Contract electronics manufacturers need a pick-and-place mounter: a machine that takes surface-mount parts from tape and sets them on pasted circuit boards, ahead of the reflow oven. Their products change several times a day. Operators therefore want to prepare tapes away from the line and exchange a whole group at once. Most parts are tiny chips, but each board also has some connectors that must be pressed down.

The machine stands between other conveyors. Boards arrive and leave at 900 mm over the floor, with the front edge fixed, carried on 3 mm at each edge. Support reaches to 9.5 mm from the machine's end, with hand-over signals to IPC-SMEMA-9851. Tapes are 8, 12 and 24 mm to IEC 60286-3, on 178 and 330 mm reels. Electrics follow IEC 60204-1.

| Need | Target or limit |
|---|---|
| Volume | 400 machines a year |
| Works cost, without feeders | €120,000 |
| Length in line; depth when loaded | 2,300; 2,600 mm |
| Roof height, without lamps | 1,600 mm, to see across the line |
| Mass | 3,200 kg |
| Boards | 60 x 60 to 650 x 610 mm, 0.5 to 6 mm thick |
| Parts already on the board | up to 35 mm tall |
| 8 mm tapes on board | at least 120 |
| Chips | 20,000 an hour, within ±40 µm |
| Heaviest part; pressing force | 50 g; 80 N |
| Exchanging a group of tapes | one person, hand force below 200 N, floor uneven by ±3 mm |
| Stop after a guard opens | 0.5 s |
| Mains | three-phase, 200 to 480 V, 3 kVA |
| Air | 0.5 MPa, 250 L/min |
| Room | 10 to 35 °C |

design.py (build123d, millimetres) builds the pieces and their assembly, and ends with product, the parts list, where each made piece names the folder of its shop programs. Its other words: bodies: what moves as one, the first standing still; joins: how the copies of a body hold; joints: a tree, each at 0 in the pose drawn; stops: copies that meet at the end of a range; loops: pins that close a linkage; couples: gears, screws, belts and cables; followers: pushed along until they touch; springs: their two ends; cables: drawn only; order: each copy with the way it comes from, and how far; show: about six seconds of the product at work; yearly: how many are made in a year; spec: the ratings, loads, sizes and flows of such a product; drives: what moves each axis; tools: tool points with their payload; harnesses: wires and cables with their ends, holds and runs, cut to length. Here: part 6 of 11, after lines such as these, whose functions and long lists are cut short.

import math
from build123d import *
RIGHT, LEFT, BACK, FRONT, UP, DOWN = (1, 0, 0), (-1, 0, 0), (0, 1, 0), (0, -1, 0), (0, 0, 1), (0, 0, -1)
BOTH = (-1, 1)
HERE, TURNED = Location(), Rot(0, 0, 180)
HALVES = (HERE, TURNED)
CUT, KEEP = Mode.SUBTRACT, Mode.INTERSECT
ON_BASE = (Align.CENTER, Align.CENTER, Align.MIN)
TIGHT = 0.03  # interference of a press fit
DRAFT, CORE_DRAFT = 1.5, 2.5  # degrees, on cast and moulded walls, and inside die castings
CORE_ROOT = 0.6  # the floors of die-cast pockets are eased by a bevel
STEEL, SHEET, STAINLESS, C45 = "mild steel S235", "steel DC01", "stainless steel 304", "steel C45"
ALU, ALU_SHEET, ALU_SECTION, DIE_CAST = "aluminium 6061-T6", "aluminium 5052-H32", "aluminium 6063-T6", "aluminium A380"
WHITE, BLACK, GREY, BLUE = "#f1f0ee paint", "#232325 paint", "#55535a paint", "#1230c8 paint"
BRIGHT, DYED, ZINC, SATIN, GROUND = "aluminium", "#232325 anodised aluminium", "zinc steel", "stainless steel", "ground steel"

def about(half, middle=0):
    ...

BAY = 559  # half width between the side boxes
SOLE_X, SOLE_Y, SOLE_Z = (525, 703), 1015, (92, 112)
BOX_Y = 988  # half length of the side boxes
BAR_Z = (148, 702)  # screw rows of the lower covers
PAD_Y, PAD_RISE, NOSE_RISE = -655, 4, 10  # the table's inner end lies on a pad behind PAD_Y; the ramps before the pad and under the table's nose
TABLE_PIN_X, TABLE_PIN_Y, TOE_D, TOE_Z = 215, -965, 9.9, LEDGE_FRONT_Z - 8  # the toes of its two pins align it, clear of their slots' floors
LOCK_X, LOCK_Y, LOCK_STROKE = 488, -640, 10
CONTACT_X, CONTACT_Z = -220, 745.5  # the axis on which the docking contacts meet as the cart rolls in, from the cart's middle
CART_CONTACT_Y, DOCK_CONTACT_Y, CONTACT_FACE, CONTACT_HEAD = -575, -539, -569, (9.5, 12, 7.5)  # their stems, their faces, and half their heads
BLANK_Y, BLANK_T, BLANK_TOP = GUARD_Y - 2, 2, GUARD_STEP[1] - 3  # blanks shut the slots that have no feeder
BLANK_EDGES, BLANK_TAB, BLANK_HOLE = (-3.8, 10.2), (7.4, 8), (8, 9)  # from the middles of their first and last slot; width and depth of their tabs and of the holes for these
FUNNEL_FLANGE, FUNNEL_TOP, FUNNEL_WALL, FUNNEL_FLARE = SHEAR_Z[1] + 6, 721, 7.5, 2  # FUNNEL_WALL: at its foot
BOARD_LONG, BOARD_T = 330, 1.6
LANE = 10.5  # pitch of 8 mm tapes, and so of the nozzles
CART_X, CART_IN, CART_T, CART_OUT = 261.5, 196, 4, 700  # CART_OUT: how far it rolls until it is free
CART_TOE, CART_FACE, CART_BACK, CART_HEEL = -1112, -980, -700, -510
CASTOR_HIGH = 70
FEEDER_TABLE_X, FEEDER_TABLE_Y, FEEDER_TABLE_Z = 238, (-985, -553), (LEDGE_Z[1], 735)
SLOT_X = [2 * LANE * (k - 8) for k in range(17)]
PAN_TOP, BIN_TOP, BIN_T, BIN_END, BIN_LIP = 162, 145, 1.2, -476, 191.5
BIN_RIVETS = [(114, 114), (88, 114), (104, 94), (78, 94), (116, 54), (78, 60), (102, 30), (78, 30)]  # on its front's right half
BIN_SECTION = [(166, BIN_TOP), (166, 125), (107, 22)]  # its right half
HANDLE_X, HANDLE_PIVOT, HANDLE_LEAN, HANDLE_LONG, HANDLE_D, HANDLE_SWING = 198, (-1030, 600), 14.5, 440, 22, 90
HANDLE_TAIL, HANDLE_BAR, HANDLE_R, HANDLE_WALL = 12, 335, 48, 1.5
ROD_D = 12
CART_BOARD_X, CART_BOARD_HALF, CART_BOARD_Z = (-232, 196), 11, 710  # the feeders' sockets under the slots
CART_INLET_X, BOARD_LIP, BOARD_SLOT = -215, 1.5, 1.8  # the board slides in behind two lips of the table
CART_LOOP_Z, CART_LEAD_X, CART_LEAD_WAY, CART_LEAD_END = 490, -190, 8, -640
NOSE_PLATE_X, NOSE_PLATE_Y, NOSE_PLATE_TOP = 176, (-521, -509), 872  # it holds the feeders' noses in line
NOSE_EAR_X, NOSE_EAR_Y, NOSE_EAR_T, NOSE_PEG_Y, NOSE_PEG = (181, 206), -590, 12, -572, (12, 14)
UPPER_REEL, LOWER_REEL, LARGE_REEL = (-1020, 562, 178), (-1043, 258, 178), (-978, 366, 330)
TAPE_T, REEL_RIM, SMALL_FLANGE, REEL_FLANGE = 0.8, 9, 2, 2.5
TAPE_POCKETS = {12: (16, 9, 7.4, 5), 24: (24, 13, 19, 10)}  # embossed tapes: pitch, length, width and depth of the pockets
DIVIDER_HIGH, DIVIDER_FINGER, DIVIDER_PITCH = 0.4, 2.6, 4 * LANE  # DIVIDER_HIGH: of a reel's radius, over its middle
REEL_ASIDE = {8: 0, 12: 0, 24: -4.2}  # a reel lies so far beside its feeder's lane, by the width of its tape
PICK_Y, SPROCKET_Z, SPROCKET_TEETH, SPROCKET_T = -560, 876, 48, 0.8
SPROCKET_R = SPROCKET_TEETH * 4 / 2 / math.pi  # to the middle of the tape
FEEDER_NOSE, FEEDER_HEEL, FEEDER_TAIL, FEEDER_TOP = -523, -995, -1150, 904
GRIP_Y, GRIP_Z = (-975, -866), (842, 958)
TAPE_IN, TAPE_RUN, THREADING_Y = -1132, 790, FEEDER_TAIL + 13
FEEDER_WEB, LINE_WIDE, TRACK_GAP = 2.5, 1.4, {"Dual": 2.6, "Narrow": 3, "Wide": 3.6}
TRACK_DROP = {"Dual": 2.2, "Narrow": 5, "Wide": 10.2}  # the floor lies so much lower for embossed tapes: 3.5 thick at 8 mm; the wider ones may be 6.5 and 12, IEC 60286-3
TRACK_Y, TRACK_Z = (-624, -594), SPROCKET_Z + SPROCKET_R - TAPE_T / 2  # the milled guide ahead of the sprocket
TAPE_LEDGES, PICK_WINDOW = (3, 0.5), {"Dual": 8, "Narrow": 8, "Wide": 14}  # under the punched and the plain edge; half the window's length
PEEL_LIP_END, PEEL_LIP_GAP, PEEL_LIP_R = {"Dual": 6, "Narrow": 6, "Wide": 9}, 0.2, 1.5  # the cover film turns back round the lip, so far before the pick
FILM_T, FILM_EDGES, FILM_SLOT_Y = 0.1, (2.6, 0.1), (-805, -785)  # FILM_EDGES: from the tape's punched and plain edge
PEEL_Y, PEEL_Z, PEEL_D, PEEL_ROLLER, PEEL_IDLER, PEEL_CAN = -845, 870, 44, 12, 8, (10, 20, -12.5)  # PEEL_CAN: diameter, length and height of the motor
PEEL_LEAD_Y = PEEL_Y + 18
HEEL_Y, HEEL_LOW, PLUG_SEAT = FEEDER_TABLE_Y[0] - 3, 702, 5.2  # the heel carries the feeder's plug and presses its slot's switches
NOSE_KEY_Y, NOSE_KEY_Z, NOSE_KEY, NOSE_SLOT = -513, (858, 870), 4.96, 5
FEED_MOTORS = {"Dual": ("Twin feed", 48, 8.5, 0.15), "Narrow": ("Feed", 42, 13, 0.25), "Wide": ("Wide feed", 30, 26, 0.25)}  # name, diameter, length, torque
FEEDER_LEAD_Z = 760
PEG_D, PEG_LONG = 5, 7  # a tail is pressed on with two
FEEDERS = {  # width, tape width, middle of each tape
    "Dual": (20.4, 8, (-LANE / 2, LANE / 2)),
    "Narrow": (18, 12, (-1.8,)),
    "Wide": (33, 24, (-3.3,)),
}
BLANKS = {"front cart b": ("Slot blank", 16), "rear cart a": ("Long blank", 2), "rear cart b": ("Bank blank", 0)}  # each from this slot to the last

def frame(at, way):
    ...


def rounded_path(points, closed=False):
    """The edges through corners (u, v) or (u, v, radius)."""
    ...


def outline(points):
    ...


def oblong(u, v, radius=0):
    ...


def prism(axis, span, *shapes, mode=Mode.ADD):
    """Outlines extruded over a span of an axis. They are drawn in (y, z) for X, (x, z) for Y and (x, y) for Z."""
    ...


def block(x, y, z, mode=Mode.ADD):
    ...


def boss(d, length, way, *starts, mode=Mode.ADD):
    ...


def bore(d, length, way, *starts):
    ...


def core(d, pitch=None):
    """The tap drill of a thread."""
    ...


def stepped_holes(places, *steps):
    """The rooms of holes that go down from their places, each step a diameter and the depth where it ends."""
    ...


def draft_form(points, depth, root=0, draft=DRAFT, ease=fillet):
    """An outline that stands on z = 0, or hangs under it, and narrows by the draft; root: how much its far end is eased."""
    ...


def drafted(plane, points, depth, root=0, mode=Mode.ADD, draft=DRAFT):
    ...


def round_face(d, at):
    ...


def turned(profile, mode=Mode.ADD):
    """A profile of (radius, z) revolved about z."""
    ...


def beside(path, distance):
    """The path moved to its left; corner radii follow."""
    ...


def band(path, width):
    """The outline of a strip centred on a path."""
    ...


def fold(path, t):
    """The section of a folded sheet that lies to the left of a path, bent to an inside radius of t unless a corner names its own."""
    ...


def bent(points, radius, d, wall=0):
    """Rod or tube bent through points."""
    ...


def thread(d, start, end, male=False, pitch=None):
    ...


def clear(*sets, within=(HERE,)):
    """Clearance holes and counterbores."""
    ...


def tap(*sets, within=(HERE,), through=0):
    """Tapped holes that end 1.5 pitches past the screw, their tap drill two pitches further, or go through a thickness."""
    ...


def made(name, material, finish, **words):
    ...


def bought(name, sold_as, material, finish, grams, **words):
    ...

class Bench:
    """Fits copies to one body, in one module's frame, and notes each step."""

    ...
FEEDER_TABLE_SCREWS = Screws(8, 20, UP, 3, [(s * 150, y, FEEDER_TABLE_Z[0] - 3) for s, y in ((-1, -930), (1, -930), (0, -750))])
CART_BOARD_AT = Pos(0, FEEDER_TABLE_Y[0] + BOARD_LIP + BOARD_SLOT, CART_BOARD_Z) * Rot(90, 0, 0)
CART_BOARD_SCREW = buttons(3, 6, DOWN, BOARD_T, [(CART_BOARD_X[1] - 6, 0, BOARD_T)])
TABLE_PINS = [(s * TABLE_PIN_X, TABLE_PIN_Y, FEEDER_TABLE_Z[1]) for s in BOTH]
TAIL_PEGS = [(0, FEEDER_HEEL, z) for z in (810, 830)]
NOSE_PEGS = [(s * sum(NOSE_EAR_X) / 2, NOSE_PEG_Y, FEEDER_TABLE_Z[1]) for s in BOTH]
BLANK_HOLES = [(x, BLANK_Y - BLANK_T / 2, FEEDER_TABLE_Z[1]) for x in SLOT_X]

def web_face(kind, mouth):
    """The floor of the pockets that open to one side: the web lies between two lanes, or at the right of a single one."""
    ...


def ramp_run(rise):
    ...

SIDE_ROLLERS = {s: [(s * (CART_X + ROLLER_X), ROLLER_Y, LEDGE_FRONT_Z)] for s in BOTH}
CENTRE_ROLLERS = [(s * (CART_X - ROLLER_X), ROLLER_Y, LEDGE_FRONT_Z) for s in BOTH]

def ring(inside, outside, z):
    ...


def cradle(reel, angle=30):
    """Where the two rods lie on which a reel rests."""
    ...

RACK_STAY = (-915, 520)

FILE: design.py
@made("Cart pan", SHEET, BLACK)
def make_cart_pan():
    """It ties the sides together; the bin hangs on its lips."""
    with BuildPart() as pan:
        lip = BIN_TOP - 3.2
        prism("Y", (CART_TOE, -620), fold([(CART_IN - 10, lip), (CART_IN, lip), (CART_IN, PAN_TOP), (-CART_IN, PAN_TOP), (-CART_IN, lip), (10 - CART_IN, lip)], 2))
    return pan.part


@made("Cart back", STEEL, BLACK)
def make_cart_back():
    with BuildPart() as back:
        top = FEEDER_TABLE_Z[0]
        prism("X", about(CART_IN), fold([(CART_BACK, PAN_TOP), (CART_BACK, top), (CART_FACE, top), (CART_FACE, top - 40)], 3))
        clear(FEEDER_TABLE_SCREWS)
    return back.part


def reel_rod(half):
    with BuildPart() as rod:
        boss(ROD_D, 2 * half, RIGHT, (-half, 0, 0))
    return rod.part


@made("Reel rod", STAINLESS, SATIN)
def make_reel_rod():
    return reel_rod(CART_IN)


@made("Rack rod", STAINLESS, SATIN)
def make_rack_rod():
    return reel_rod(180)


@made("Rack cheek", STAINLESS, "#4a4a4c paint")
def make_rack_cheek():
    with BuildPart() as cheek:
        (front_y, z), (back_y, _) = cradle(UPPER_REEL)
        prism("X", about(1.5), band([(front_y - 34, z + 8), (front_y, z, 20), (back_y, z, 20), (RACK_STAY[0] + 10, RACK_STAY[1] + 7)], 24))
        bore(ROD_D + 0.1, 3, RIGHT, (-1.5, back_y, z), (-1.5, *RACK_STAY))
    return cheek.part


def comb(half):
    """A strip with a window that marks each slot."""
    with BuildPart() as strip:
        block(about(half), about(10), (-2, 0))
        prism("Z", (-2, 0), *[oblong(about(5.5, x), about(6), 1) for x in SLOT_X], mode=CUT)
    return strip.part


@made("Reel comb", STAINLESS, SATIN)
def make_reel_comb():
    return comb(CART_IN)


def divider(reel, finger):
    """A level comb whose fingers reach between the reels from behind, above their middles. It is drawn about the reels' axis.
    There is a finger at every second slot, whatever the load: each bay takes one reel for tape to 32 wide, or two for 8 or 12."""
    r = reel[2] / 2
    high, rim = DIVIDER_HIGH * r, round(r * math.sqrt(1 - DIVIDER_HIGH ** 2))
    fingers = [x for k in range(-5, 6) if abs(x := finger + k * DIVIDER_PITCH) < CART_IN - 12]
    edges = [4 - CART_IN, *fingers, CART_IN - 4]
    with BuildPart() as plate:
        block(about(CART_IN), (rim - 40, rim + 25), (high, high + 2))
        prism("Z", (high, high + 2), *[oblong((a + DIVIDER_FINGER / 2, b - DIVIDER_FINGER / 2), (0, rim + 5), 2) for a, b in zip(edges, edges[1:])], mode=CUT)
    return plate.part


@made("Small reel divider", STEEL, BLACK)
def make_small_reel_divider():
    return divider(LOWER_REEL, FEEDERS["Dual"][2][1] - LANE)


@made("Large reel divider", STEEL, BLACK)
def make_large_reel_divider():
    return divider(LARGE_REEL, FEEDERS["Narrow"][2][0] - LANE)


def blank_for(cart):
    """It shuts the guard's way over empty slots, and is drawn about the first. Its heel presses their switches as feeders do; its tabs drop into the table,
    and the guard's step keeps it from being lifted out while the cart is docked."""
    slots = [x - SLOT_X[0] for x in SLOT_X[:len(SLOT_X) - BLANKS[cart][1]]]
    low, (left, right), (tab, deep), heel = FEEDER_TABLE_Z[1], BLANK_EDGES, BLANK_TAB, (HEEL_Y - BLANK_T, HEEL_Y)
    notches = [(left, tab / 2 + 1.2), *[(slots[-1] - tab / 2 - 1.2, slots[-1] + right)] * (len(slots) > 1)]
    with BuildPart() as blank:
        prism("X", (left, slots[-1] + right), fold([(HEEL_Y, HEEL_LOW), (HEEL_Y, low), (BLANK_Y, low), (BLANK_Y, BLANK_TOP)], BLANK_T))
        prism("Y", heel, *[oblong((x - 4, x + 4), (HEEL_LOW - 2, CART_BOARD_Z + 4), 1) for x in slots], mode=CUT)  # round the sockets
        for notch, x in zip(notches, (0, slots[-1])):
            block(notch, (BLANK_Y - 15, BLANK_Y), (low, low + 2 * BLANK_T), CUT)
            prism("Y", (BLANK_Y - BLANK_T, BLANK_Y), oblong(about(tab / 2, x), about(deep, low), 2))
    return blank.part


@made("Slot blank", SHEET, BLACK)
def make_slot_blank():
    """It fits any one slot."""
    return blank_for("front cart b")


@made("Long blank", SHEET, BLACK)
def make_long_blank():
    return blank_for("rear cart a")


@made("Bank blank", SHEET, BLACK)
def make_bank_blank():
    return blank_for("rear cart b")


@made("Rack comb", STAINLESS, SATIN)
def make_rack_comb():
    return comb(180)


CLEVIS_GAP, CLEVIS_RELIEF = about(HANDLE_D / 2 + 0.3), -14


@made("Handle clevis", STEEL, BLACK)
def make_handle_clevis():
    """Drawn about the pivot, with z along the hanging handle. The slot's back wall stops the handle when it hangs, the bridge when it is raised."""
    reach = CART_FACE - HANDLE_PIVOT[0]
    with BuildPart() as clevis:
        prism("X", about(17), Rot(0, 0, HANDLE_LEAN) * outline([(reach, -35), (reach, 25), (-32, 25, 4), (-32, -35, 20)]))
        prism("Z", (-60, HANDLE_D / 2), oblong(CLEVIS_GAP, (-60, HANDLE_D / 2), 8), mode=CUT)
        prism("Z", (CLEVIS_RELIEF, 60), oblong(CLEVIS_GAP, about(18), 8), mode=CUT)  # room for the handle's tail
        bore(8 - TIGHT, 34, RIGHT, (-17, 0, 0))
    return clevis.part


@made("Cart handle", STAINLESS, "#d9d3cc paint")
def make_cart_handle():
    with BuildPart() as handle:
        bent([(0, 0, HANDLE_TAIL), (0, 0, -HANDLE_LONG), (-HANDLE_BAR, 0, -HANDLE_LONG)], HANDLE_R, HANDLE_D, HANDLE_WALL)
        bore(8.1, HANDLE_D, RIGHT, (-HANDLE_D / 2, 0, 0))
    return handle.part


@made("Handle cap", "ABS", "#55535a plastic")
def make_handle_cap():
    with BuildPart() as cap:
        turned([(HANDLE_D / 2 + 0.1, -14), (13, -14), (13, 24, 3), (0, 24), (0, 0), (HANDLE_D / 2 + 0.1, 0)])
    return cap.part


def make_handle_pin():
    with BuildPart() as pin:
        boss(8, 32, UP, (0, 0, 0))
    return pin.part


CASTOR = "swivel castor 50 x 22 polyurethane, stem M10 x 10, 80 kg"


@bought("Castor fork", CASTOR, "zinc steel", ZINC, 150, threads=[thread(10, (0, 0, CASTOR_HIGH), (0, 0, CASTOR_HIGH + 9.5), True)])
def make_castor_fork():
    with BuildPart() as fork:
        top = CASTOR_HIGH
        turned([(0, top - 14), (23, top - 14), (23, top - 8), (20, top - 6), (26, top - 4), (26, top), (5, top), (5, CASTOR_HIGH + 9.5), (0, CASTOR_HIGH + 9.5)])
        for s in BOTH:
            prism("X", (s * 13, s * 16), [(16, top - 13), (-16, top - 13), (-26, 18, 6), (-6, 16, 6)])
        boss(8, 42, RIGHT, (-21, -16, 25))
        prism("X", (-23, -20), band([(-44, 44), (-16, 25, 8), (16, 42)], 10))  # brake pedal
    return fork.part


@bought("Castor wheel", CASTOR, "polyurethane on nylon", "#5a5a5c plastic", 45)
def make_castor_wheel():
    with BuildPart() as wheel:
        turned([(4.05, -12.9), (9, -12.9), (9, -11), (25, -11, 5), (25, 11, 5), (9, 11), (9, 12.9), (4.05, 12.9)])
    return wheel.part


@bought("Ball castor", "ball transfer castor 38, stem M10 x 10, 120 kg", "zinc steel", ZINC, 380, threads=[thread(10, (0, 0, CASTOR_HIGH), (0, 0, CASTOR_HIGH + 9.5), True)])
def make_ball_castor():
    with BuildPart() as castor:
        turned([(0, 12), (22, 12), (26, 18), (26, CASTOR_HIGH), (5, CASTOR_HIGH), (5, CASTOR_HIGH + 9.5), (0, CASTOR_HIGH + 9.5)])
        with Locations((0, 0, 19)):
            Sphere(19)
    return castor.part


BIN_OUTLINE = BIN_SECTION + [(-x, z) for x, z in BIN_SECTION[::-1]]


@made("Bin trough", SHEET, GREY)
def make_bin_trough():
    """Its back wall is folded up from the floor."""
    rim, (half, floor), end = BIN_TOP - BIN_T, BIN_SECTION[-1], BIN_END + 0.5 + 2 * BIN_T
    back = [(half - 6, floor), (half - 6, floor + 8), (half, floor + 8), *BIN_SECTION[-2::-1]]
    with BuildPart() as trough:
        prism("X", about(166), fold([(BIN_END, floor), (end, floor), (end, BIN_TOP)], BIN_T))
        prism("Y", (BIN_END, end), back + [(-x, z) for x, z in back[::-1]], mode=KEEP)
        prism("Y", (CART_TOE, BIN_END), fold([(-BIN_LIP, rim), (-166, rim), *BIN_OUTLINE[-2:0:-1], (166, rim), (BIN_LIP, rim)], BIN_T))
    return trough.part


def bin_front_form(out):
    """All that lies behind the panel's back face."""
    rise, run = 5, 8
    slope = math.atan2(rise, run)
    face = Plane.XZ.offset(out - CART_TOE)
    with BuildPart() as form:
        with BuildSketch():
            add(outline([(144, 132, 14), (-144, 132, 14), (-92, 42, 14), (92, 42, 14)]))
            if out:
                offset(amount=out * math.tan(slope / 2))
        extrude(amount=rise, taper=90 - math.degrees(slope))
        block(about(220), (-10, 180), (-30, 0))
        fillet(form.faces().sort_by(Axis.Z)[-1].edges(), 4 + out)
        fillet(form.faces().filter_by(Plane.XY).sort_by(Axis.Z)[1].inner_wires()[0].edges(), 6 - out)
        with Locations(*[(s * x, z, rise * (z > 55) - 4.2 - out) for x, z in BIN_RIVETS for s in BOTH]):
            Sphere(5 + out, rotation=(90, 0, 0))  # rivet heads
    return face * form.part


@made("Bin front", SHEET, GREY)
def make_bin_front():
    """A pressed panel that stands proud of its rim."""
    with BuildPart() as panel:
        half = [(BIN_LIP, BIN_TOP + 2, 2), (BIN_LIP, BIN_TOP - 7, 2), (172, BIN_TOP - 7, 2), (172, 127, 4), (109, 19, 6)]  # its ears meet the lips that carry the bin
        prism("Y", about(10, CART_TOE), half + [(-x, *rest) for x, *rest in half[::-1]])
        add(bin_front_form(BIN_T), mode=KEEP)
        add(bin_front_form(0), mode=CUT)
    return panel.part


def t_section(x, play):
    top = FEEDER_TABLE_Z[1]
    half = [(3 + play, top), (3 + play, top - 4 + play), (6 + play, top - 4 + play), (6 + play, top - 9 - play)]
    return [(x + u, z) for u, z in half] + [(x - u, z) for u, z in half[::-1]]


PIN_ROOM, PIN_ROOM_DEEP = oblong((-FEEDER_TABLE_X - 8, SLOT_X[-1] + 16), about(7.5, CART_BOARD_Z), 4), 3.5  # behind the board's solder joints
NOSE_FOOT = FEEDER_TABLE_Y[1] - ramp_run(NOSE_RISE)
NOSE_RAMP = [(NOSE_FOOT + ramp_run(rise), FEEDER_TABLE_Z[0] + up) for rise, up in ((0, 0), (NOSE_RISE + 1, NOSE_RISE + 1), (NOSE_RISE + 1, -20), (0, -20))]  # what lies under the slope


@made("Feeder table", "aluminium tooling plate", "#5f5b55 anodised aluminium")
def make_feeder_table():
    with BuildPart() as table:
        (outer, inner), x = FEEDER_TABLE_Y, FEEDER_TABLE_X
        prism("Z", FEEDER_TABLE_Z, [(-x, outer, 5), (x, outer, 5), (x, inner - 30), (x - 12, inner), (12 - x, inner), (-x, inner - 30)])
        prism("Y", FEEDER_TABLE_Y, *[t_section(slot, 0.1) for slot in SLOT_X], mode=CUT)
        prism("X", about(x), NOSE_RAMP, mode=CUT)
        with BuildSketch(Plane.XY.offset(FEEDER_TABLE_Z[1])):  # the lead lies in this groove
            SlotCenterPoint((CART_LEAD_X, outer), (CART_LEAD_X, CART_LEAD_END), CART_LEAD_WAY)
        extrude(amount=-CART_LEAD_WAY, mode=CUT)
        seat = CART_BOARD_AT.position.Y
        block(about(x), (outer, seat), about(CART_BOARD_HALF - BOARD_LIP, CART_BOARD_Z), CUT)
        block(about(x), (seat - BOARD_SLOT, seat), about(CART_BOARD_HALF + 0.2, CART_BOARD_Z), CUT)
        prism("Y", (seat, seat + PIN_ROOM_DEEP), PIN_ROOM, mode=CUT)
        add(stepped_holes([Pos(CONTACT_X, CART_CONTACT_Y, FEEDER_TABLE_Z[1])], (16, 14), (core(16, 1), 16)), mode=CUT)  # M16 x 1
        bore(NOSE_PEG[0], NOSE_PEG[1] + 2, DOWN, *NOSE_PEGS)  # H7
        bore(*BLANK_HOLE, DOWN, *BLANK_HOLES)
        bore(12, 14, UP, *[(s * (LOCK_X - CART_X), LOCK_Y, FEEDER_TABLE_Z[0]) for s in BOTH])  # H7
        bore(10, 40, DOWN, *TABLE_PINS)  # H7
        tap(FEEDER_TABLE_SCREWS)
        tap(CART_BOARD_SCREW, within=[CART_BOARD_AT])
    return table.part


NOSE_EAR_TOP = FEEDER_TABLE_Z[1] + NOSE_EAR_T
NOSE_WAY = oblong(about(NOSE_EAR_X[0]), (NOSE_EAR_Y - 20, NOSE_PLATE_Y[0]), 6)  # for the feeders and their spent tapes
NOSE_SHOULDERS = [oblong(sorted((s * NOSE_PLATE_X, s * (NOSE_EAR_X[1] + 20))), (NOSE_EAR_TOP + 1, NOSE_PLATE_TOP + 20), 9.5) for s in BOTH]  # it passes through the guard
NOSE_SLOT_SIDE = [(NOSE_SLOT / 2, NOSE_PLATE_Y[1] + 5, 2.2), (NOSE_SLOT / 2, NOSE_PLATE_Y[0] + 3, 2), (NOSE_SLOT / 2 + 2, NOSE_PLATE_Y[0] - 5, 2.2)]
NOSE_SLOTS = [[(x + s * u, *rest) for s in BOTH for u, *rest in NOSE_SLOT_SIDE[::s]] for x in SLOT_X]


def nose_plate_section():
    """The extrusion, with a rib from which the pegs are milled."""
    (near, far), low, (d, long) = NOSE_PLATE_Y, FEEDER_TABLE_Z[1], NOSE_PEG
    rib = about(d / 2 + 1, NOSE_PEG_Y)
    return [(far, low, 1), (far, NOSE_PLATE_TOP, 1), (near, NOSE_PLATE_TOP, 1), (near, NOSE_EAR_TOP), (NOSE_EAR_Y, NOSE_EAR_TOP, 1), (NOSE_EAR_Y, low, 1),
            (rib[0], low), (rib[0], low - long, 0.5), (rib[1], low - long, 0.5), (rib[1], low)]


@made("Nose plate", ALU_SECTION, DYED)
def make_nose_plate():
    """A flared slot takes each feeder's key, 40 under the pick: with the T-rail it holds the pocket within 0.06."""
    low, (d, long) = FEEDER_TABLE_Z[1], NOSE_PEG
    with BuildPart() as plate:
        prism("X", about(NOSE_EAR_X[1]), nose_plate_section())
        block(about(NOSE_EAR_X[1]), about(d, NOSE_PEG_Y), (low - long, low), CUT)
        boss(d + 1.5 * TIGHT, long, DOWN, *NOSE_PEGS)
        prism("Z", (low, NOSE_EAR_TOP), NOSE_WAY, mode=CUT)
        prism("Y", NOSE_PLATE_Y, *NOSE_SHOULDERS, mode=CUT)
        prism("Z", (NOSE_KEY_Z[0] - 1, NOSE_PLATE_TOP), *NOSE_SLOTS, mode=CUT)
    return plate.part


@made("Cart board", "FR4", "black plastic")
def make_cart_board():
    with BuildPart() as board:
        prism("Z", (0, BOARD_T), oblong(CART_BOARD_X, about(CART_BOARD_HALF), 2))
        clear(CART_BOARD_SCREW)
    return board.part


@made("Table pin", "stainless steel 303", SATIN)
def make_table_pin():
    with BuildPart() as pin:
        toe, under = (z - FEEDER_TABLE_Z[1] for z in (TOE_Z, FEEDER_TABLE_Z[0]))
        turned([(0, toe), (TOE_D / 2 - 1, toe), (TOE_D / 2, toe + 1), (TOE_D / 2, under + 1), (5 + TIGHT / 2, under + 2), (5 + TIGHT / 2, 0), (13, 0), (13, 13.5), (12.5, 14), (7, 14, 1), (7, 48), (5, 52), (0, 52)])
    return pin.part


# ---------------------------------------------------------------- tape feeders, reels and tapes

TAPE_PATH = [(TAPE_IN, TAPE_RUN, 30), (-806, TAPE_RUN, 60), (-646, SPROCKET_Z + SPROCKET_R, 60), (PICK_Y + SPROCKET_R, SPROCKET_Z + SPROCKET_R, SPROCKET_R), (PICK_Y + SPROCKET_R, FUNNEL_TOP + 2)]


def sprocket_x(kind):
    """The holes lie 1.75 from each tape's left edge, seen along the feed, IEC 60286-3."""
    _, tape, lanes = FEEDERS[kind]
    return [lane - tape / 2 + 1.75 for lane in lanes]


def open_sides(kind):
    """For each tape, from the floor of its track out through the nearer side. Tape track: 0.4 over the tape."""
    wide, tape, lanes = FEEDERS[kind]
    return [(lane - math.copysign(tape / 2 + 0.2, lane), math.copysign(wide / 2, lane)) for lane in lanes]


def both_ways(half, *shapes):
    """Side views that are drafted both ways from the die's parting at x = 0."""
    add([Plane.YZ * draft_form(shape, s * half) for shape in shapes for s in BOTH])


def side_core(mouth, floor, *shapes, root=CORE_ROOT):
    add([Plane.YZ.offset(mouth) * draft_form(shape, floor - mouth, root, CORE_DRAFT, chamfer) for shape in shapes])


def track_gap(kind, floor, x):
    return TRACK_GAP[kind] + 2 * abs(x - floor) * math.tan(math.radians(CORE_DRAFT))


def track_core(kind, mouth, floor, *paths, mode=Mode.ADD):
    for path in paths:
        with BuildPart() as blade:
            loft([Plane.YZ.offset(x) * outline(band(beside(path, -TRACK_DROP[kind] / 2), track_gap(kind, floor, x) + TRACK_DROP[kind])) for x in (floor, mouth)], ruled=True)
            chamfer(blade.faces().sort_by(Axis.X, reverse=floor > mouth)[0].edges(), CORE_ROOT)
        add(blade.part, mode=mode)


FEEDER_BASE, TAPE_TOP = FEEDER_TABLE_Z[1], SPROCKET_Z + SPROCKET_R
NOSE_TOP, LATCH_Y, RAIL_SOLE = TAPE_TOP + 4.5, FEEDER_TABLE_Y[1] + 0.1, FEEDER_BASE - 9
CAST_SOLE = RAIL_SOLE - 1.2
MOTOR_SEATS, PEEL_SEAT = {kind: d - 2 * TIGHT for kind, (_, d, _, _) in FEED_MOTORS.items()}, PEEL_D - 2 * TIGHT
BESIDE_KEY = oblong((FEEDER_NOSE, NOSE_KEY_Y + 8), (NOSE_KEY_Z[0] - 8, NOSE_KEY_Z[1] + 8), 3.5)
PLUG_ROOM = oblong((FEEDER_HEEL - 4, HEEL_Y + 4), about(PLUG_SEAT / 2, CART_BOARD_Z), 2.2)

CAST_TRACKS = [(FEEDER_HEEL - 5, TAPE_RUN), *TAPE_PATH[1:3], (TRACK_Y[0], TAPE_TOP)], [(TRACK_Y[1], TAPE_TOP), TAPE_PATH[3], (PICK_Y + SPROCKET_R, FEEDER_BASE - 6)]
SPROCKET_ROOM = [(PICK_Y + y, SPROCKET_Z + z, radius) for y, z, radius in
                 ((-19, SPROCKET_R, 1), (-19, 26, 1), (-32, 13, 25), (-32, -32, 31), (13, -32, 25), (26, -19, 1), (SPROCKET_R, -19, 1), (SPROCKET_R, SPROCKET_R, SPROCKET_R))]
NECK_Y = [about(2.5, LATCH_Y - 61 * k) for k in range(8)]  # the rail stands on posts
RAIL_GROOVE = oblong((FEEDER_TABLE_Y[0] - 1.8, FEEDER_NOSE + 5), (FEEDER_BASE - 4, FEEDER_BASE), 1.8)
LATCH_SLIT = oblong((LATCH_Y - 60, LATCH_Y + 10), (RAIL_SOLE + 2.5, RAIL_SOLE + 5.7), 1.5)
UNDER_RAIL = [(FEEDER_TABLE_Y[0] + 0.1, RAIL_SOLE - 6, 1.8), (LATCH_Y + 12, RAIL_SOLE - 6, 1.8), (LATCH_Y + 12, RAIL_SOLE, 1.8), (FEEDER_TABLE_Y[0] + 0.1, RAIL_SOLE, 1.8)]
BARB_X, BARB_HIGH = -2, 0.9  # the contacts pass beside the barb. Its back slopes at 45 degrees and lies on the table's edge: a pull of 25 N on the grip draws the feeder
UNDER_BARB = [*UNDER_RAIL[:3], (LATCH_Y + 6, RAIL_SOLE, 2), (LATCH_Y + BARB_HIGH, RAIL_SOLE - BARB_HIGH), (LATCH_Y, RAIL_SOLE, 1.6), UNDER_RAIL[3]]
GRIP_LINE = [(GRIP_Y[0] - 30, GRIP_Z[0] + 0.5), (GRIP_Y[0] + 2, GRIP_Z[0] + 0.5, 13), (GRIP_Y[0] + 2, GRIP_Z[1] - 1), (GRIP_Y[1] + 30, GRIP_Z[1] - 1), (GRIP_Y[1] + 30, GRIP_Z[1] + 30), (GRIP_Y[0] - 30, GRIP_Z[1] + 30)]


def grip_lines(kind):
    return [0] if kind == "Dual" else about(3.5)


def milled_tracks(kind):
    """IEC 60286-3: 0.4 over the tape."""
    _, tape, lanes = FEEDERS[kind]
    return [oblong(about(tape / 2 + 0.2, lane), (TRACK_Y[0] - 4, TRACK_Y[1] + 4), 3.5) for lane in lanes]


def pocket_channels(kind):
    """Between the ledges on which an embossed tape's edges run."""
    _, tape, lanes = FEEDERS[kind]
    radius = 2 if kind == "Dual" else 3.5
    return [oblong((lane - tape / 2 + TAPE_LEDGES[0], lane + tape / 2 - TAPE_LEDGES[1]), (TRACK_Y[0] - 4, TRACK_Y[1] + 4), radius) for lane in lanes]


def channel_floor(kind):
    return TAPE_TOP - TRACK_GAP[kind] / 2 - TRACK_DROP[kind]


def lower_pocket(kind):
    """Under the track and round the motor's seat."""
    drop, seat = TRACK_DROP[kind], FEED_MOTORS[kind][1] / 2 + 3
    side, nose, top, lean = seat * math.tan(math.pi / 8), -535 - drop, 901 - drop, drop / 3
    round_seat = [(PICK_Y + y, SPROCKET_Z + z, seat - 6) for y, z in ((side, -seat), (-side, -seat), (-seat, -side), (-seat, side))]
    near, far = TRACK_Y[0] + 4, TRACK_Y[1] - 4
    under_guide = [(far, top, 2), (far, 903, 2.5), (near, 903, 2.5), (near, top, 2)] if kind != "Dual" else [(near + 1, 902.5 - drop, 5), (TRACK_Y[0], top, 5)]
    roof = under_guide[0][1]
    return [(-991, FEEDER_BASE + 4, 4), (nose, FEEDER_BASE + 4, 4), (nose, SPROCKET_Z - seat - side + nose - PICK_Y, 2), *round_seat, (PICK_Y - seat - side + roof - SPROCKET_Z, roof, 2),
            *under_guide, (lean - 644, top, 50 - drop), (lean - 804, 785 - drop, 60 + drop), (-991, 785 - drop, 4)]


def peel_lip(kind):
    """It holds the tape down before the sprocket."""
    return oblong((TRACK_Y[1] + 13, PICK_Y - PEEL_LIP_END[kind]), (TAPE_TOP + TAPE_T / 2 + PEEL_LIP_GAP, NOSE_TOP - 0.5), PEEL_LIP_R)


def body_cores(kind, lane):
    """The steel that forms one open side."""
    (floor, mouth), x, back = open_sides(kind)[lane], sprocket_x(kind)[lane], GRIP_Y[0]
    axle, through, front, high = (PICK_Y, SPROCKET_Z), 0 if kind == "Dual" else -mouth, GRIP_Y[1] - 4, GRIP_Z[1] - 4
    with BuildPart() as cores:
        track_core(kind, mouth, floor, *CAST_TRACKS)
        side_core(mouth, floor, oblong((TRACK_Y[1] - 1.5, PICK_Y + PICK_WINDOW[kind]), (TAPE_TOP - 2 - TRACK_DROP[kind] / 2, NOSE_TOP + 6), 2))  # open round the lip and over the pick
        drafted(Plane.YZ.offset(floor), peel_lip(kind), mouth - floor, mode=CUT, draft=1)
        side_core(mouth, x - math.copysign(1, mouth), SPROCKET_ROOM)
        side_core(mouth, web_face(kind, mouth),
                  lower_pocket(kind),
                  oblong((FEEDER_HEEL - 4, FEEDER_HEEL + 8), about(4, FEEDER_LEAD_Z), 2),  # the lead's way out
                  [(-989, 795, 4), (-808, 795, 50), (-662.5, 901, 2), (back + 4, 901, 4), (back + 4, 882, 2), (back, 878, 2), (back, 838, 2), (-989, 838, 4)],  # over the track: the peeled film gathers here
                  [(back + 9, FEEDER_TOP, 4), (front, FEEDER_TOP, 4), (front, high, 4), (back + 4, high, 3), (back + 4, 938, 2), (back + 9, 934, 2)])
        side_core(mouth, through, round_face(MOTOR_SEATS[kind] - 0.6, axle), oblong((-950, -882), (916, 942), 6), oblong((-988, -976), (803, 837), 4), oblong(about(4, PICK_Y), about(10, SPROCKET_Z - FEED_MOTORS[kind][1] / 2 - 6), 2), root=0)  # motor, finger, run-out behind the pegs, lead
        side_core(mouth, through, round_face(PEEL_SEAT - 0.6, (PEEL_Y, PEEL_Z)), oblong(about(4, PEEL_LEAD_Y), (TAPE_RUN - 18 - TRACK_DROP[kind], TAPE_RUN + 18), 2), root=0)  # peel motor, its lead
    return cores.part


def body_casting(kind):
    """As it leaves the die, with stock on its sole and its rail."""
    wide, _, lanes = FEEDERS[kind]
    (back, nose), (low, high), sole = GRIP_Y, GRIP_Z, FEEDER_BASE - 0.8
    grip = min(wide, FEEDERS["Dual"][0]) / 2
    film_slot = [(FILM_SLOT_Y[1], FEEDER_TOP, 2.5), (FILM_SLOT_Y[1], FEEDER_TOP - 7, 2), (FILM_SLOT_Y[0], FEEDER_TOP - 7, 2), (FILM_SLOT_Y[0], FEEDER_TOP, 2.5)]
    with BuildPart() as body:
        both_ways(wide / 2, [(FEEDER_NOSE, sole), (FEEDER_NOSE, NOSE_TOP, 35), (TRACK_Y[1] + 12, NOSE_TOP), (TRACK_Y[1] + 9, TAPE_TOP + 1.3, 2), (TRACK_Y[0] + 5, TAPE_TOP + 1.3, 2), (TRACK_Y[0] + 2, NOSE_TOP),
                             (-642, NOSE_TOP), (-655, FEEDER_TOP, 5), *film_slot, (back, FEEDER_TOP), (back, 884, 2), (back - 4, 880), (back - 4, low, 1), (FEEDER_HEEL, low),
                             (FEEDER_HEEL, FEEDER_BASE), (HEEL_Y - 4, FEEDER_BASE - 3, 2), (HEEL_Y - 4, HEEL_LOW, 1), (HEEL_Y, HEEL_LOW, 1), (HEEL_Y, CAST_SOLE, 1), (FEEDER_TABLE_Y[0], CAST_SOLE), (FEEDER_TABLE_Y[0], sole, 1)])
        both_ways(NOSE_KEY / 2 + 0.5, oblong((FEEDER_NOSE - 2.5, NOSE_KEY_Y), NOSE_KEY_Z, 2))
        both_ways(grip, [(back + 3, FEEDER_TOP - 2), (nose, FEEDER_TOP - 2), (nose, high, 4), (back, high, 4), (back, 936), (back + 6, 932, 2), (back + 6, 922, 2), (back + 3, 920)])
        both_ways(lanes[-1] + 2.5 if kind == "Dual" else 2.5, *[oblong(about(3, y), (high - 2, high + 0.8)) for y in (-950, -925)])  # feed keys
        both_ways(3.4, *[oblong(y, (RAIL_SOLE + 2, FEEDER_BASE + 2)) for y in NECK_Y])
        both_ways(6, oblong((NECK_Y[-1][0], LATCH_Y + 6), (CAST_SOLE, FEEDER_BASE - 3.6)))
        add([body_cores(kind, lane) for lane in range(len(lanes))], mode=CUT)
        if kind != "Dual":  # cored behind the track
            track_core(kind, wide / 2, open_sides(kind)[0][0] + FEEDER_WEB, *CAST_TRACKS, mode=CUT)
    return body.part


def feeder_body(kind):
    """The frame with its grip. Its sides are open and its feed motor carries the driver"""
    half = FEEDERS[kind][0] / 2
    with BuildPart() as body:
        add(body_casting(kind))
        for s in BOTH:
            prism("X", (3 * s, s * half), RAIL_GROOVE, mode=CUT)
            prism("X", (s * NOSE_KEY / 2, s * half), BESIDE_KEY, mode=CUT)
        prism("X", (-half, PLUG_SEAT / 2), PLUG_ROOM, mode=CUT)
        prism("X", (BARB_X, half), UNDER_RAIL, mode=CUT)
        prism("X", about(half), UNDER_BARB, LATCH_SLIT, mode=CUT)
        for x in grip_lines(kind):
            prism("X", about(LINE_WIDE / 2, x), GRIP_LINE, mode=CUT)
        prism("Z", (TRACK_Z, NOSE_TOP), *milled_tracks(kind), mode=CUT)
        prism("Z", (channel_floor(kind), NOSE_TOP), *pocket_channels(kind), mode=CUT)
        bore(MOTOR_SEATS[kind], 2 * half, RIGHT, (-half, PICK_Y, SPROCKET_Z))
        bore(PEEL_SEAT, 2 * half, RIGHT, (-half, PEEL_Y, PEEL_Z))
        bore(PEG_D, 12, BACK, *TAIL_PEGS)  # H7
    return body.part


TAIL_LOW = {"Dual": 748, "Narrow": 762, "Wide": 762}
LANE_LINE = [(FEEDER_HEEL + 30, GRIP_Z[0] - 2), (FEEDER_TAIL + 13, GRIP_Z[0] - 2), (FEEDER_TAIL + 2, 776), (FEEDER_TAIL + 2, 720), (FEEDER_TAIL - 50, 720), (FEEDER_TAIL - 50, GRIP_Z[0] + 50), (FEEDER_HEEL + 30, GRIP_Z[0] + 50)]


def threading_slot(kind):
    return oblong(about(FEEDERS[kind][0] / 5), (TAIL_LOW[kind] + 12, 830), 3.3)


def tail_cores(kind, lane):
    (floor, mouth), low, end, front, drop = open_sides(kind)[lane], TAIL_LOW[kind] + 3.5, FEEDER_TAIL, FEEDER_HEEL - 3.5, TRACK_DROP[kind]
    with BuildPart() as cores:
        track_core(kind, mouth, floor, [(TAPE_IN, 740), TAPE_PATH[0], (FEEDER_HEEL + 5, TAPE_RUN)])
        side_core(mouth, web_face(kind, mouth),
                  [(front, TAPE_RUN + 5, 4), (front, 838.5, 4), (end + 14, 838.5, 4), (end + 14, 828, 2), (end + 17, 824, 2), (end + 17, 810, 2), (end + 9, 806, 2), (end + 9, 800, 2), (end + 14, 796, 2),
                   (end + 14, 784, 2), (end + 3.5, 778, 2), (end + 3.5, low, 2), (TAPE_IN - 5, low, 2), (TAPE_IN - 5, 772, 12), (TAPE_IN + 5, 786, 20), (TAPE_IN + 20, TAPE_RUN + 5, 20)],
                  *[[(TAPE_IN + 6 + drop, low, 2), (-1113, low, 2), (-1078 - drop, TAPE_RUN - 5.5 - drop, 2), (TAPE_IN + 23, TAPE_RUN - 5.5 - drop, 10), (TAPE_IN + 11 + drop, 776 - drop, 10)]] * (kind == "Dual"))
    return cores.part


def tail_casting(kind):
    (wide, _, lanes), low, end = FEEDERS[kind], TAIL_LOW[kind], FEEDER_TAIL
    wall = TRACK_GAP[kind] / 2 + TRACK_DROP[kind] + 4  # from the tape to the underside
    belly = [(-1112, low, 5), (-1075, 782, 10), (FEEDER_HEEL, 782)] if kind == "Dual" else [(TAPE_IN + wall, low, 1), (TAPE_IN + wall, TAPE_RUN - wall, 26.5 - wall), (FEEDER_HEEL, TAPE_RUN - wall)]
    with BuildPart() as tail:
        both_ways(wide / 2, [(FEEDER_HEEL, GRIP_Z[0]), (end + 10, GRIP_Z[0], 8), (end + 8, 824), (end + 14, 822, 1), (end + 14, 812, 1), (end + 5, 808), (end + 5, 798),
                             (end + 10, 795, 1), (end + 10, 786, 1), (end, 780), (end, low, 5), *belly])
        add([tail_cores(kind, lane) for lane in range(len(lanes))], mode=CUT)
        boss(PEG_D + 1, PEG_LONG + 1, BACK, *[(x, y - 1, z) for x, y, z in TAIL_PEGS])
    return tail.part


def feeder_tail(kind):
    with BuildPart() as tail:
        add(tail_casting(kind))
        add([frame(peg, BACK) * ring(PEG_D + TIGHT, PEG_D + 2, (0, PEG_LONG)) for peg in TAIL_PEGS], mode=CUT)
        if kind == "Dual":
            prism("X", about(LINE_WIDE / 2), LANE_LINE, mode=CUT)
        else:
            prism("Y", (FEEDER_TAIL, THREADING_Y), threading_slot(kind), mode=CUT)
    return tail.part


@made("Dual feeder body", DIE_CAST, "#3c3c3e paint")
def make_dual_feeder_body():
    return feeder_body("Dual")


@made("Dual feeder tail", DIE_CAST, "nickel")
def make_dual_feeder_tail():
    return feeder_tail("Dual")


@made("Narrow feeder body", DIE_CAST, "#3c3c3e paint")
def make_narrow_feeder_body():
    return feeder_body("Narrow")


@made("Narrow feeder tail", DIE_CAST, "nickel")
def make_narrow_feeder_tail():
    return feeder_tail("Narrow")


@made("Wide feeder body", DIE_CAST, "#3c3c3e paint")
def make_wide_feeder_body():
    return feeder_body("Wide")


@made("Wide feeder tail", DIE_CAST, "nickel")
def make_wide_feeder_tail():
    return feeder_tail("Wide")


TWIN_FEED = "twin flat gear motor 48 x 8.5 with a three-channel CAN driver and a plug-in tape sprocket of 48 teeth at 4 on each side, 24 V 2 x 3 W, 0.15 N m"
SINGLE_FEED = "flat gear motor 42 x 13 with a two-channel CAN driver and a plug-in tape sprocket of 48 teeth at 4, 24 V 4 W, 0.25 N m"
WIDE_FEED = "gear motor 30 x 26 with a two-channel CAN driver and a plug-in tape sprocket of 48 teeth at 4, 24 V 4 W, 0.25 N m"


def feed_motor(kind):
    """A gear motor, drawn along x from the sprocket at its right."""
    _, d, long, _ = FEED_MOTORS[kind]
    with BuildPart() as motor:
        boss(d, long, LEFT, (-1, 0, 0))
        bore(6.05, long, LEFT, (-1, 0, 0))
    return motor.part


def feed_sprocket():
    root, step = SPROCKET_R - TAPE_T / 2 - 0.05, 2 * math.pi / SPROCKET_TEETH
    with BuildPart() as shaft:
        prism("X", about(SPROCKET_T / 2), [(r * math.sin((k + share) * step), r * math.cos((k + share) * step)) for k in range(SPROCKET_TEETH) for share, r in ((-0.16, root), (0, root + 1.5), (0.16, root))])
        boss(22, 0.55, LEFT, (-SPROCKET_T / 2, 0, 0))
        boss(6, 4.6, LEFT, (-SPROCKET_T / 2, 0, 0))
    return shaft.part


@bought("Twin feed motor", TWIN_FEED, "steel", ZINC, 70)
def make_twin_feed_motor():
    return feed_motor("Dual")


@bought("Twin feed sprocket", TWIN_FEED, "hardened stainless steel 420", SATIN, 21)
def make_twin_feed_sprocket():
    return feed_sprocket()


@bought("Feed motor", SINGLE_FEED, "steel", ZINC, 90)
def make_feed_motor():
    return feed_motor("Narrow")


@bought("Feed sprocket", SINGLE_FEED, "hardened stainless steel 420", SATIN, 21)
def make_feed_sprocket():
    return feed_sprocket()


@bought("Wide feed motor", WIDE_FEED, "steel", ZINC, 90)
def make_wide_feed_motor():
    return feed_motor("Wide")


@bought("Wide feed sprocket", WIDE_FEED, "hardened stainless steel 420", SATIN, 21)
def make_wide_feed_sprocket():
    return feed_sprocket()


PEEL = {kind: f"pinch-roller worm gear motor 44 for {'two films' if len(lanes) > 1 else 'film'} of {tape} mm tape, rollers 12 on slip clutches, sprung idlers, 24 V 1 W, 0.02 N m" for kind, (_, tape, lanes) in FEEDERS.items()}
NIP_Z = PEEL_Z + (PEEL_ROLLER + FILM_T) / 2


def film_span(tape, lane=0):
    return lane - tape / 2 + FILM_EDGES[0], lane + tape / 2 - FILM_EDGES[1]


def peel_spans(kind):
    """Across the feeder: each film, and the gear case to the right of the first."""
    wide, tape, lanes = FEEDERS[kind]
    films = [film_span(tape, lane) for lane in lanes]
    return films, (films[0][1] + 0.1, films[1][0] - 0.1 if len(films) > 1 else wide / 2)


def peel_motor(kind):
    """It draws the cover film back from the lip with up to 3 N, and drops it into the room behind. Its plate is pressed into the feeder's web."""
    (films, case), web, (d, long, low) = peel_spans(kind), web_face(kind, -FEEDERS[kind][0] / 2), PEEL_CAN
    idler = (0, (PEEL_ROLLER + PEEL_IDLER) / 2 + FILM_T)
    with BuildPart() as motor:
        prism("X", (web, web + FEEDER_WEB), round_face(PEEL_D, (0, 0)))
        prism("X", case, round_face(26, (0, 0)))
        boss(d, long, BACK, (min(web, case[1] - d / 2) - 0.2, -long / 2, low))
        prism("X", (films[0][0], max(case[1], films[-1][1])), round_face(3, idler))
        for film in films:
            prism("X", film, round_face(PEEL_IDLER, idler))
        prism("X", case, round_face(4.05, (0, 0)), mode=CUT)
    return motor.part


def peel_roller(kind):
    films, case = peel_spans(kind)
    with BuildPart() as roller:
        prism("X", (films[0][0], max(case[1], films[-1][1])), round_face(4, (0, 0)))
        for film in films:
            prism("X", film, round_face(PEEL_ROLLER, (0, 0)))
    return roller.part


@bought("Dual peel motor", PEEL["Dual"], "steel", ZINC, 38)
def make_dual_peel_motor():
    return peel_motor("Dual")


@bought("Dual peel roller", PEEL["Dual"], "steel", GROUND, 9)
def make_dual_peel_roller():
    return peel_roller("Dual")


@bought("Narrow peel motor", PEEL["Narrow"], "steel", ZINC, 36)
def make_narrow_peel_motor():
    return peel_motor("Narrow")


@bought("Narrow peel roller", PEEL["Narrow"], "steel", GROUND, 8)
def make_narrow_peel_roller():
    return peel_roller("Narrow")


@bought("Wide peel motor", PEEL["Wide"], "steel", ZINC, 46)
def make_wide_peel_motor():
    return peel_motor("Wide")


@bought("Wide peel roller", PEEL["Wide"], "steel", GROUND, 18)
def make_wide_peel_roller():
    return peel_roller("Wide")


def reel_width(tape, flange):
    return tape + 0.4 + 2 * flange


def reel(at, tape, flange, hub):
    """A full reel where it lies on the cart, bore 13."""
    y, z, d = at
    inside, outside = reel_width(tape, 0) / 2, reel_width(tape, flange) / 2
    half = [(outside - 1, 6.5), (outside - 1, hub / 2), (outside, hub / 2), (outside, d / 2), (inside, d / 2), (inside, d / 2 - REEL_RIM)]
    revolve(Pos(REEL_ASIDE[tape], y, z) * outline(half + [(-x, r) for x, r in half[::-1]]), Axis((0, y, z), RIGHT))


def film_path(wide):
    """The cover film from under the lip, back over the feeder's top, and through the slot and the nip."""
    kind, = (kind for kind, (_, tape, _) in FEEDERS.items() if tape == wide)
    turn, low, high, bend = PICK_Y - PEEL_LIP_END[kind] + FILM_T, TAPE_TOP + TAPE_T / 2 - FILM_T, NOSE_TOP + FILM_T, PEEL_LIP_R + FILM_T
    return [(turn - 6, low), (turn, low, bend), (turn, high, bend), (-643, high, 5), (FILM_SLOT_Y[1] + 1.8, FEEDER_TOP + FILM_T, 2.5),
            (PEEL_Y + 1.2, NIP_Z, PEEL_IDLER / 2 + 0.5), (PEEL_Y - 50, NIP_Z, 25), (PEEL_Y - 50, TAPE_RUN + 20)]


def tape_run(wide, at, radius):
    """The carrier tape from where it leaves its reel, through the feeder, to the cutter's funnel, and its peeled film."""
    y, z, _ = at
    path = [(y - radius, z), (y - radius, z + 30, 100), (TAPE_IN, 725, 100), *TAPE_PATH]
    heights = (z, z + 80, 715, NOSE_TOP)
    aside = lambda high: REEL_ASIDE[wide] * min(1, max(0, (heights[2] - high) / (heights[2] - heights[1])))  # it hangs over into its lane
    with BuildPart(mode=Mode.PRIVATE) as strip:
        prism("X", about(wide), band(path, TAPE_T))
        prism("Y", (2 * TAPE_IN, 0), [(aside(high) + s * wide / 2, high) for s in BOTH for high in heights[::s]], mode=KEEP)
    add(strip.part)
    if wide in TAPE_POCKETS:
        pitch, long, across, deep = TAPE_POCKETS[wide]
        line = Wire(rounded_path(path))
        middle = (TAPE_LEDGES[0] - TAPE_LEDGES[1]) / 2
        spots = [(line @ (s / line.length), line % (s / line.length)) for s in range(80, int(line.length - long), pitch)]
        with Locations(*[Plane((middle + aside(at.Y), at.X, at.Y), RIGHT, (0, way.Y, -way.X)) for at, way in spots]):
            Box(across, long, deep, align=ON_BASE)
            with Locations((0, 0, -2)):
                Box(across - 0.8, long - 0.8, deep + 1.6, align=ON_BASE, mode=CUT)
    block(about(0.75, 1.75 - wide / 2), (PICK_Y - 14, FEEDER_NOSE), (SPROCKET_Z - 14, SPROCKET_Z + 40), CUT)  # the holes of 1.5 at 4 that lie on the sprocket
    prism("X", film_span(wide), band(film_path(wide), FILM_T))


def small_reel(at):
    with BuildPart() as part:
        reel(at, 8, SMALL_FLANGE, 60)
        tape_run(8, at, at[2] / 2 - REEL_RIM - TAPE_T)
    return part.part


def large_reel(tape, hub):
    with BuildPart() as part:
        reel(LARGE_REEL, tape, REEL_FLANGE, hub)
    return part.part


def large_tape(wide):
    """With its last turn on the reel."""
    y, z, d = LARGE_REEL
    with BuildPart() as strip:
        boss(d - 2 * REEL_RIM + 3 * TAPE_T, wide, RIGHT, (REEL_ASIDE[wide] - wide / 2, y, z))
        bore(d - 2 * REEL_RIM, wide, RIGHT, (REEL_ASIDE[wide] - wide / 2, y, z))
        tape_run(wide, LARGE_REEL, d / 2 - REEL_RIM + 0.75 * TAPE_T)
    return strip.part


@bought("Upper reel", "paper carrier tape 8 mm with parts, on its reel 178, short lead", "paper", "#eeeef2 plastic", 135, prop=True)
def make_upper_reel():
    return small_reel(UPPER_REEL)


@bought("Lower reel", "paper carrier tape 8 mm with parts, on its reel 178, long lead", "paper", "#eeeef2 plastic", 135, prop=True)
def make_lower_reel():
    return small_reel(LOWER_REEL)


@bought("Card reel", "card reel of parts 330, for 12 mm tape", "card", "#c9a562 paint", 600, prop=True)
def make_card_reel():
    return large_reel(12, 84)


@bought("Narrow reel", "black reel of parts 330, for 12 mm tape", "PS", "black plastic", 600, prop=True)
def make_narrow_reel():
    return large_reel(12, 84)


@bought("Wide reel", "black reel of parts 330, for 24 mm tape", "PS", "black plastic", 900, prop=True)
def make_wide_reel():
    return large_reel(24, 100)


def threaded_reel():
    with BuildPart() as part:
        add([large_reel(24, 100), large_tape(24)])
    return part.part


@bought("Pale reel", "natural embossed carrier tape 24 mm with parts, on its reel 330", "PS", "#b9bab4 plastic", 940, prop=True)
def make_pale_reel():
    return threaded_reel()


@bought("Black reel", "black embossed carrier tape 24 mm with parts, on its reel 330", "PS", "#3a3a3c plastic", 940, prop=True)
def make_black_reel():
    return threaded_reel()


@bought("Narrow tape", "embossed carrier tape 12 mm", "PS", "#c9cad8 plastic", 20, prop=True, flexible=True)
def make_narrow_tape():
    return large_tape(12)


@bought("Wide tape", "embossed carrier tape 24 mm", "PS", "#9197ad plastic", 40, prop=True, flexible=True)
def make_wide_tape():
    return large_tape(24)


# ---------------------------------------------------------------- putting it together

machine = Bench()
front, rear = (machine.on(at=half) for half in HALVES)
ENDS = {"front": front, "rear": rear}
SIDES = {"right": front, "left": rear}

# Base weldment
floor = machine.put("Floor plate")
walls = [end.put("Cross wall", FRONT, weld=floor) for end in ENDS.values()]
deck = machine.put("Deck", UP, weld=walls)
inner, side_trays, panel_bars = {}, {}, []
for name, side in SIDES.items():
    inner[name] = side.put("Inner plate", RIGHT, weld=[floor, deck, *walls, *panel_bars])
    panel_bars = panel_bars or machine.row("Panel bar", HALVES, LEFT, 2 * BAY + 50, weld=inner[name])
    sole = side.put("Sole plate", RIGHT, 200, HERE if side is front else Pos(0, 0, sum(SOLE_Z)) * Rot(180, 0, 0), weld=inner[name])
    outer = side.put("Outer plate", RIGHT, weld=sole)
    side.row("End plate", [HERE, Pos(0, 2 * BOX_Y + 15, 0)], UP, 620, weld=[sole, outer, inner[name]])
    side_trays[name] = side.put("Side tray", UP, 560, weld=[outer, inner[name]])
    side.put("Cap plate", UP, weld=[outer, inner[name]])
    side.row("Cover bar", [Pos(0, 0, z) for z in BAR_Z], RIGHT, weld=outer)
LEDGES, roller_seats = ("Left side ledge", "Side ledge"), []
for end, plates in ((front, {1: inner["right"], -1: inner["left"]}), (rear, {1: inner["left"], -1: inner["right"]})):
    for s, piece in zip(BOTH, LEDGES):
        ledge = end.put(piece, UP, 100, weld=[plates[s], deck])
        roller_seats.append((end, ledge, SIDE_ROLLERS[s]))
        end.put("Bay guard", FRONT, 100, Pos(s * BAY, -972, 0) * Rot(0, 0, 90 - 90 * s), weld=plates[s])
    ledge = end.put("Centre ledge", UP, 100, weld=deck)
    roller_seats.append((end, ledge, CENTRE_ROLLERS))
    end.put("Dock gusset", FRONT, 200, weld=ledge)
